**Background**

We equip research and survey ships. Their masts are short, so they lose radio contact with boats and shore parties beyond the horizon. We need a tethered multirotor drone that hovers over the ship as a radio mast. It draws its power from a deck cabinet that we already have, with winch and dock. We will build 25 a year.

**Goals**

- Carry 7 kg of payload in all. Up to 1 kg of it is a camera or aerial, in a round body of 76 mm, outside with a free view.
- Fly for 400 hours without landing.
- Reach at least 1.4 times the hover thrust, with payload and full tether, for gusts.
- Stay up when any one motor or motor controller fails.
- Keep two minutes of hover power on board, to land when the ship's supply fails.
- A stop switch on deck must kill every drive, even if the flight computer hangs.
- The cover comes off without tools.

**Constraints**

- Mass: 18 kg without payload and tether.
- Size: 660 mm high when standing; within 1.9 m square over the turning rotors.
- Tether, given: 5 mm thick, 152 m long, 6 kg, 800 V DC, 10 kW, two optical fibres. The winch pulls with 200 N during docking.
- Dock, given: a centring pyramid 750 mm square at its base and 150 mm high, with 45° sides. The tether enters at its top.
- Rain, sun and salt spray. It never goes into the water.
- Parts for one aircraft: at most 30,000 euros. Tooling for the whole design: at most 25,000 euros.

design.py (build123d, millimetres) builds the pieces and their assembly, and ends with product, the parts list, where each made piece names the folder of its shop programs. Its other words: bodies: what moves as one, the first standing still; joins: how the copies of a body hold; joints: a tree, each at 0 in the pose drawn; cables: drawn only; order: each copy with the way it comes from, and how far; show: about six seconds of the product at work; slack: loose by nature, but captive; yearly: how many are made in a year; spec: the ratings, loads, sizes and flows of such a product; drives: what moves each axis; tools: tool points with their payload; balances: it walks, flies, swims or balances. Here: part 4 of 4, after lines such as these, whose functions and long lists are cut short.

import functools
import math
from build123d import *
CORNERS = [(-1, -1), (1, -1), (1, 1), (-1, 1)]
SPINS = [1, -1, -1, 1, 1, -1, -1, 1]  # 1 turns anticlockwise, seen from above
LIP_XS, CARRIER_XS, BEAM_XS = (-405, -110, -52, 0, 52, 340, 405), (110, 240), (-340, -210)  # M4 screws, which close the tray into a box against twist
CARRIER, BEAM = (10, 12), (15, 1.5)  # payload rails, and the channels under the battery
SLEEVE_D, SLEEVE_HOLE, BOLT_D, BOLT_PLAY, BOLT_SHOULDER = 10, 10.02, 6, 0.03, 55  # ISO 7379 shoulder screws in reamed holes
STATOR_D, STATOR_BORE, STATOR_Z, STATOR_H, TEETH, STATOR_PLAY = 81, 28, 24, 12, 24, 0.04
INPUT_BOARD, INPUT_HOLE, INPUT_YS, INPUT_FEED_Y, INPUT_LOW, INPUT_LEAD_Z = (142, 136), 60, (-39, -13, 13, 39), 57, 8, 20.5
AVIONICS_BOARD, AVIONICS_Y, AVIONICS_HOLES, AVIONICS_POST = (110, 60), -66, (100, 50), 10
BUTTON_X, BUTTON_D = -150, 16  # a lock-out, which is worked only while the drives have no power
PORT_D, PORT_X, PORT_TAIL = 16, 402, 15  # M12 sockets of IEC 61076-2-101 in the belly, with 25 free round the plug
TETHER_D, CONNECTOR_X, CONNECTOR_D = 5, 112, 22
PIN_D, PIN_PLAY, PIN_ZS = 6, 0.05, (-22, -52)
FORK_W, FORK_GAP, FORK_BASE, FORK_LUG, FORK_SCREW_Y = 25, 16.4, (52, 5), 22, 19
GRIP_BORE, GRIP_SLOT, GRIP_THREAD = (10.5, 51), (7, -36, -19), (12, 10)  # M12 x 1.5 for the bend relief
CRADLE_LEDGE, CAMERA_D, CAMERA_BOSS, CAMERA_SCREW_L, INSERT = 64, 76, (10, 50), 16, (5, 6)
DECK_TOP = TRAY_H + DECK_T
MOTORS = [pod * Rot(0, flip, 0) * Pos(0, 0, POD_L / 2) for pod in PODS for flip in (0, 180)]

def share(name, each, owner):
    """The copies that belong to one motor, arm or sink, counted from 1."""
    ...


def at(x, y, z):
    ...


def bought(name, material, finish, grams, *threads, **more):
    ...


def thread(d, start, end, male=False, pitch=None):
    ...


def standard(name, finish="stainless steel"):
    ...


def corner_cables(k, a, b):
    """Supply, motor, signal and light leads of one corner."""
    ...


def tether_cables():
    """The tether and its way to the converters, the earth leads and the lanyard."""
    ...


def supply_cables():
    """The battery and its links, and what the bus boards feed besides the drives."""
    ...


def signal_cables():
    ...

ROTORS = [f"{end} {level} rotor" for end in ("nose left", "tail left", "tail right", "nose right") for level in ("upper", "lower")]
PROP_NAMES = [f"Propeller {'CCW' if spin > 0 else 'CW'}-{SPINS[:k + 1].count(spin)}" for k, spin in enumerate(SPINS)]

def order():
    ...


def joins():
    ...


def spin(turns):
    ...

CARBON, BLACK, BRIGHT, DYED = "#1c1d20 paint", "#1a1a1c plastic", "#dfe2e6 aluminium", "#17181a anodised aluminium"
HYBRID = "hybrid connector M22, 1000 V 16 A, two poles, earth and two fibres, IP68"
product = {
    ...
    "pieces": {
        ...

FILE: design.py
        "Connector nut": bought("jam nut M22 x 1", "aluminium", BRIGHT, 2, thread(CONNECTOR_D, (0, 0, 0), (0, 0, 3), False, 1)),
        "Tether plug": bought(HYBRID + ", plug with shrouded contacts and coupling ring", "aluminium", CARBON, 28, thread(18, (0, 0, -3), (0, 0, -14), False, 1)),
        "Dust cap": bought("dust cap for a hybrid connector, on a cord", "rubber", "black rubber", 3),
        "Bend relief": bought("cable gland M12 x 1.5 with bend relief, for 5 mm cable", "PA6", BLACK, 8, thread(GRIP_THREAD[0], (0, 0, 0), (0, 0, 8), True, 1.5)),
        "Arming button": bought("sealed lock-out button M16, latching, two poles, 60 V 1 A", "stainless steel", "stainless steel", 16, thread(BUTTON_D, (0, 0, 0), (0, 0, 24), True, 1)),
        "Panel socket": bought("sealed M12 panel socket, A-coded, eight poles, 30 V 2 A, M16 x 1.5 mounting thread", "brass", "nickel", 21, thread(PORT_D, (0, 0, 0), (0, 0, PORT_TAIL), True, 1.5)),
        "Panel nut": bought("panel nut M16 x 1.5", "brass", "nickel", 2.8, thread(PORT_D, (0, 0, 0), (0, 0, 3), False, 1.5)),
        "Button nut": bought("panel nut M16 x 1", "brass", "nickel", 2.8, thread(BUTTON_D, (0, 0, 0), (0, 0, 3), False, 1)),
        "Shell screw": bought("knurled thumb screw M4 x 8, with collar, head 16 x 9.5", "stainless steel 303", "blackened steel", 8.5, thread(4, (0, 0, 0), (0, 0, -8), True)),
        "Camera screw": bought("knurled thumb screw M4 x 16, with collar, locking patch and nylon tip", "stainless steel 303", "blackened steel", 9, thread(4, (0, 0, 0), (0, 0, -CAMERA_SCREW_L), True)),
        "Arm bolt": bought("shoulder screw ISO 7379 6 x 55, M5", "stainless steel 316", "stainless steel", 16, thread(5, (0, 0, -BOLT_SHOULDER), (0, 0, -BOLT_SHOULDER - 9.5), True)),
        "Pivot screw": bought("shoulder screw ISO 7379 6 x 25, M5", "stainless steel 316", "stainless steel", 9, thread(5, (0, 0, -FORK_W), (0, 0, -FORK_W - 9.5), True)),
        "Input standoff": bought("hexagon standoff M3 x 8 + 8, male-female, nylon", "PA6", "white plastic", 0.3, thread(3, (0, 0, 0), (0, 0, -8), True), thread(3, (0, 0, INPUT_LOW), (0, 0, INPUT_LOW - 7))),
        "Input screw": bought("button head screw M3 x 6, nylon", "PA6", "white plastic", 0.1, thread(3, (0, 0, 0), (0, 0, -6), True)),
        "Board standoff": bought("hexagon spacer M3 x 10, tapped through", "brass", "brass", 1.6, thread(3, (0, 0, 0), (0, 0, AVIONICS_POST))),
        "Rivet": {**standard("RIVET 3x3", "aluminium"), "material": "aluminium"},
        "Shell post": standard("STANDOFF M4x6"),
        "Arm washer": standard("ISO7089 M5"),
        "Bolt washer": standard("ISO7089 M6"),
        "Grip pin": standard("ISO2338 5x20"),
        "Cradle insert": standard("INSERT M4x6", "brass"),
        "Terminal washer": standard("DIN137 M4"),
        "Earth nut": standard("ISO10511 M4"),
        "Sink nut": standard("CLINCH M3"),
        "Deck nut": standard("CLINCH M4"),
        **{name: standard("ISO7040 M5") for name in ("Arm nut", "Pivot nut")},
        **{name: standard("ISO7380 M3x6") for name in ("Mount screw", "Floor screw", "Isolator screw", "Board screw")},
        **{name: standard("ISO7380 M4x8") for name in ("Beam screw", "Terminal screw")},
        **{name: standard("ISO7380 M4x5") for name in ("Buffer screw", "Bond screw")},
        **{name: standard("ISO7380 M4x10") for name in ("Motor screw", "Earth screw")},
        **{name: standard("ISO4762 M3x8") for name in ("Controller screw", "Converter screw")},
        **{name: standard("ISO4762 M5x16") for name in ("Fork screw", "Foot screw")},
        **{name: standard("TAPPING 2.9x9.5") for name in ("Battery tray screw", "Cradle screw", "Cover screw", "Lock screw")},
        "Light screw": standard("TAPPING 2.9x13"),
        "Unit screw": standard("ISO7380 M3x5"),
        "Fan screw": standard("ISO7380 M3x30"),
        "Deck screw": standard("ISO7380 M4x6"),
        "Payload rail screw": standard("ISO7380 M4x20"),
        "Shaft screw": standard("ISO7380 M5x10"),
        "Sink screw": standard("ISO4762 M3x10"),
        "Prop screw": standard("ISO4762 M4x35"),
    },
    "bodies": {
        "frame": ["Tray-1"],
        **{name: [*[f"{piece}-{n}" for piece in ("Bell cap", "Magnet ring", "Motor shaft", "Preload spring", "Shim", "Circlip", "Prop adapter", "Clamp plate", "Shaft screw")],
                  PROP_NAMES[n - 1], *share("Bearing inner ring", 2, n), *share("Prop screw", 4, n)] for n, name in enumerate(ROTORS, 1)},
        "tether link": ["Anchor link-1", "Pivot screw-2", "Pivot nut-2"],
        "tether grip": ["Tether grip-1", "Grip pin-1", "Bend relief-1"],
    },
    "joins": list(joins()),
    "joints": [
        *[{"name": name, "type": "hinge", "on": "frame", "moves": name, "at": list((motor * Pos(0, 0, STATOR_Z)).position), "axis": [0, 0, way]} for name, motor, way in zip(ROTORS, MOTORS, SPINS)],
        {"name": "tether roll", "type": "hinge", "on": "frame", "moves": "tether link", "at": at(0, 0, PIN_ZS[0]), "axis": [1, 0, 0], "slack": True},
        {"name": "tether pitch", "type": "hinge", "on": "tether link", "moves": "tether grip", "at": at(0, 0, PIN_ZS[1]), "axis": [0, 1, 0], "slack": True},
    ],
    # 100 KV gives 0.095 N m an ampere: 25 A running, 30 A peak; the controllers stop at 3,800 rpm.
    # The tether's 200 N is the winch's pull while it docks, with almost no tether out.
    "drives": [{"joint": name, "by": [f"Stator-{n}", f"Magnet ring-{n}"], "rated": 2.4, "peak": 2.8, "speed": 22800, "brake": False} for n, name in enumerate(ROTORS, 1)],
    "tools": [{"on": "Payload rail-1", "at": at(CARRIER_XS[0], 0, DECK_TOP + CARRIER[1]), "payload_kg": 7}],
    "balances": True,
    # Rails
    #   800 V, 12.5 A: ground supply, tether, hybrid connector, input board in its sealed box (eight 2.5 A fuses, 1000 V terminals), one twin lead (orange) to each converter.
    #   Earth (green-yellow): the tether's screen to its own stud on the tray, and a strap from the tray to each converter sink, on whose bare face the converters lie.
    #   50 V, 200 A, 240 A peak: four 35 A converters to each bus board. The 300 A diode switch ties both boards (16 mm2 pairs, 120 A peak each),
    #     keeps the battery (270 A) charged and balanced through its cell and thermistor lead (white), and lets it in when the tether fails.
    #   5 V 3 A, twice: one power module on each bus board, each behind its own 3 A fuse, to the flight controller's two inputs. Nothing else hangs on them.
    #   12 V 3 A: avionics board, fed from the tail bus board through a 5 A fuse; each of its outlets has a fuse. The same outlet of the nose bus board is free for radios.
    # Loads
    #   Each motor (30 A peak): its own 60 A speed controller, by three sleeved cores of 2.5 mm2 PTFE wire with a plug in the pod and one at the controller;
    #     the controller by a twisted pair (red) from its own 40 A fuse on the bus board.
    #   Speed controllers: CAN (yellow) from the flight controller to the upper one of each pair, and on to the lower. The motors have no brake and no encoder.
    #   Diode switch: CAN (yellow) to the flight controller, with cell voltages and temperature. Satellite antennas: flight controller (black).
    #   Fans (48 V): each from a 2 A fuse on its bus board. Network switch, four lights and payload socket (12 V): avionics board (grey).
    #   Fibre and Ethernet (blue): tether connector to network switch, and on to flight controller, payload socket and service socket; a second fibre to the stop receiver.
    # Stops
    #   The emergency stop on the ground opens the 800 V contactor and, by fibre and by radio, the stop receiver's relay in the diode switch's enable loop:
    #     the bus and all eight drives are dead, whatever the flight controller does. The receiver runs from the battery's side of the switch.
    #   The "land" switch beside it, or a parted tether, only takes the 800 V away, and the aircraft lands on its battery.
    #   Arming button: a lock-out in the same loop, with a second pole to the flight controller. It is worked only while the stop holds the bus dead; the drives are armed from the ground.
    #   Deck contacts: three in series (grey) to the flight controller, which reads them only before it arms the drives.
    # The hull sheds rain and breathes through a membrane and a filter; its units are potted, its boards varnished. A coated steel lanyard catches the cradle if the buffers tear.
    # Each twin or three-core lead is drawn as one cable, without its lacing, small plugs and service slack; the tether runs on for 152 m to the winch
    "cables": [*tether_cables(), *supply_cables(), *signal_cables(), *[cable for k, (a, b) in enumerate(CORNERS, 1) for cable in corner_cables(k, a, b)]],
    "order": list(order()),
    "show": [
        {"move": spin(1), "seconds": 1.5},
        {"light": True, "seconds": 0.3},
        {"move": {**spin(4), "tether pitch": 15}, "seconds": 1.5, "steady": True},
        {"move": {**spin(7), "tether pitch": -10, "tether roll": 12}, "seconds": 1.5, "steady": True},
        {"move": {**spin(10), "tether pitch": 0, "tether roll": 0}, "seconds": 1.5, "steady": True},
    ],
    "spec": {"grams": 18000, "size": [None, None, 660], "volts": 800, "watts": 10000,
             "loads": [{"on": "Tether grip-1", "newtons": 200, "way": [0, 0, -1]}, *[{"on": f"Pod tube-{k}", "newtons": 140, "way": [0, 0, 1]} for k in (1, 3)]]},
}
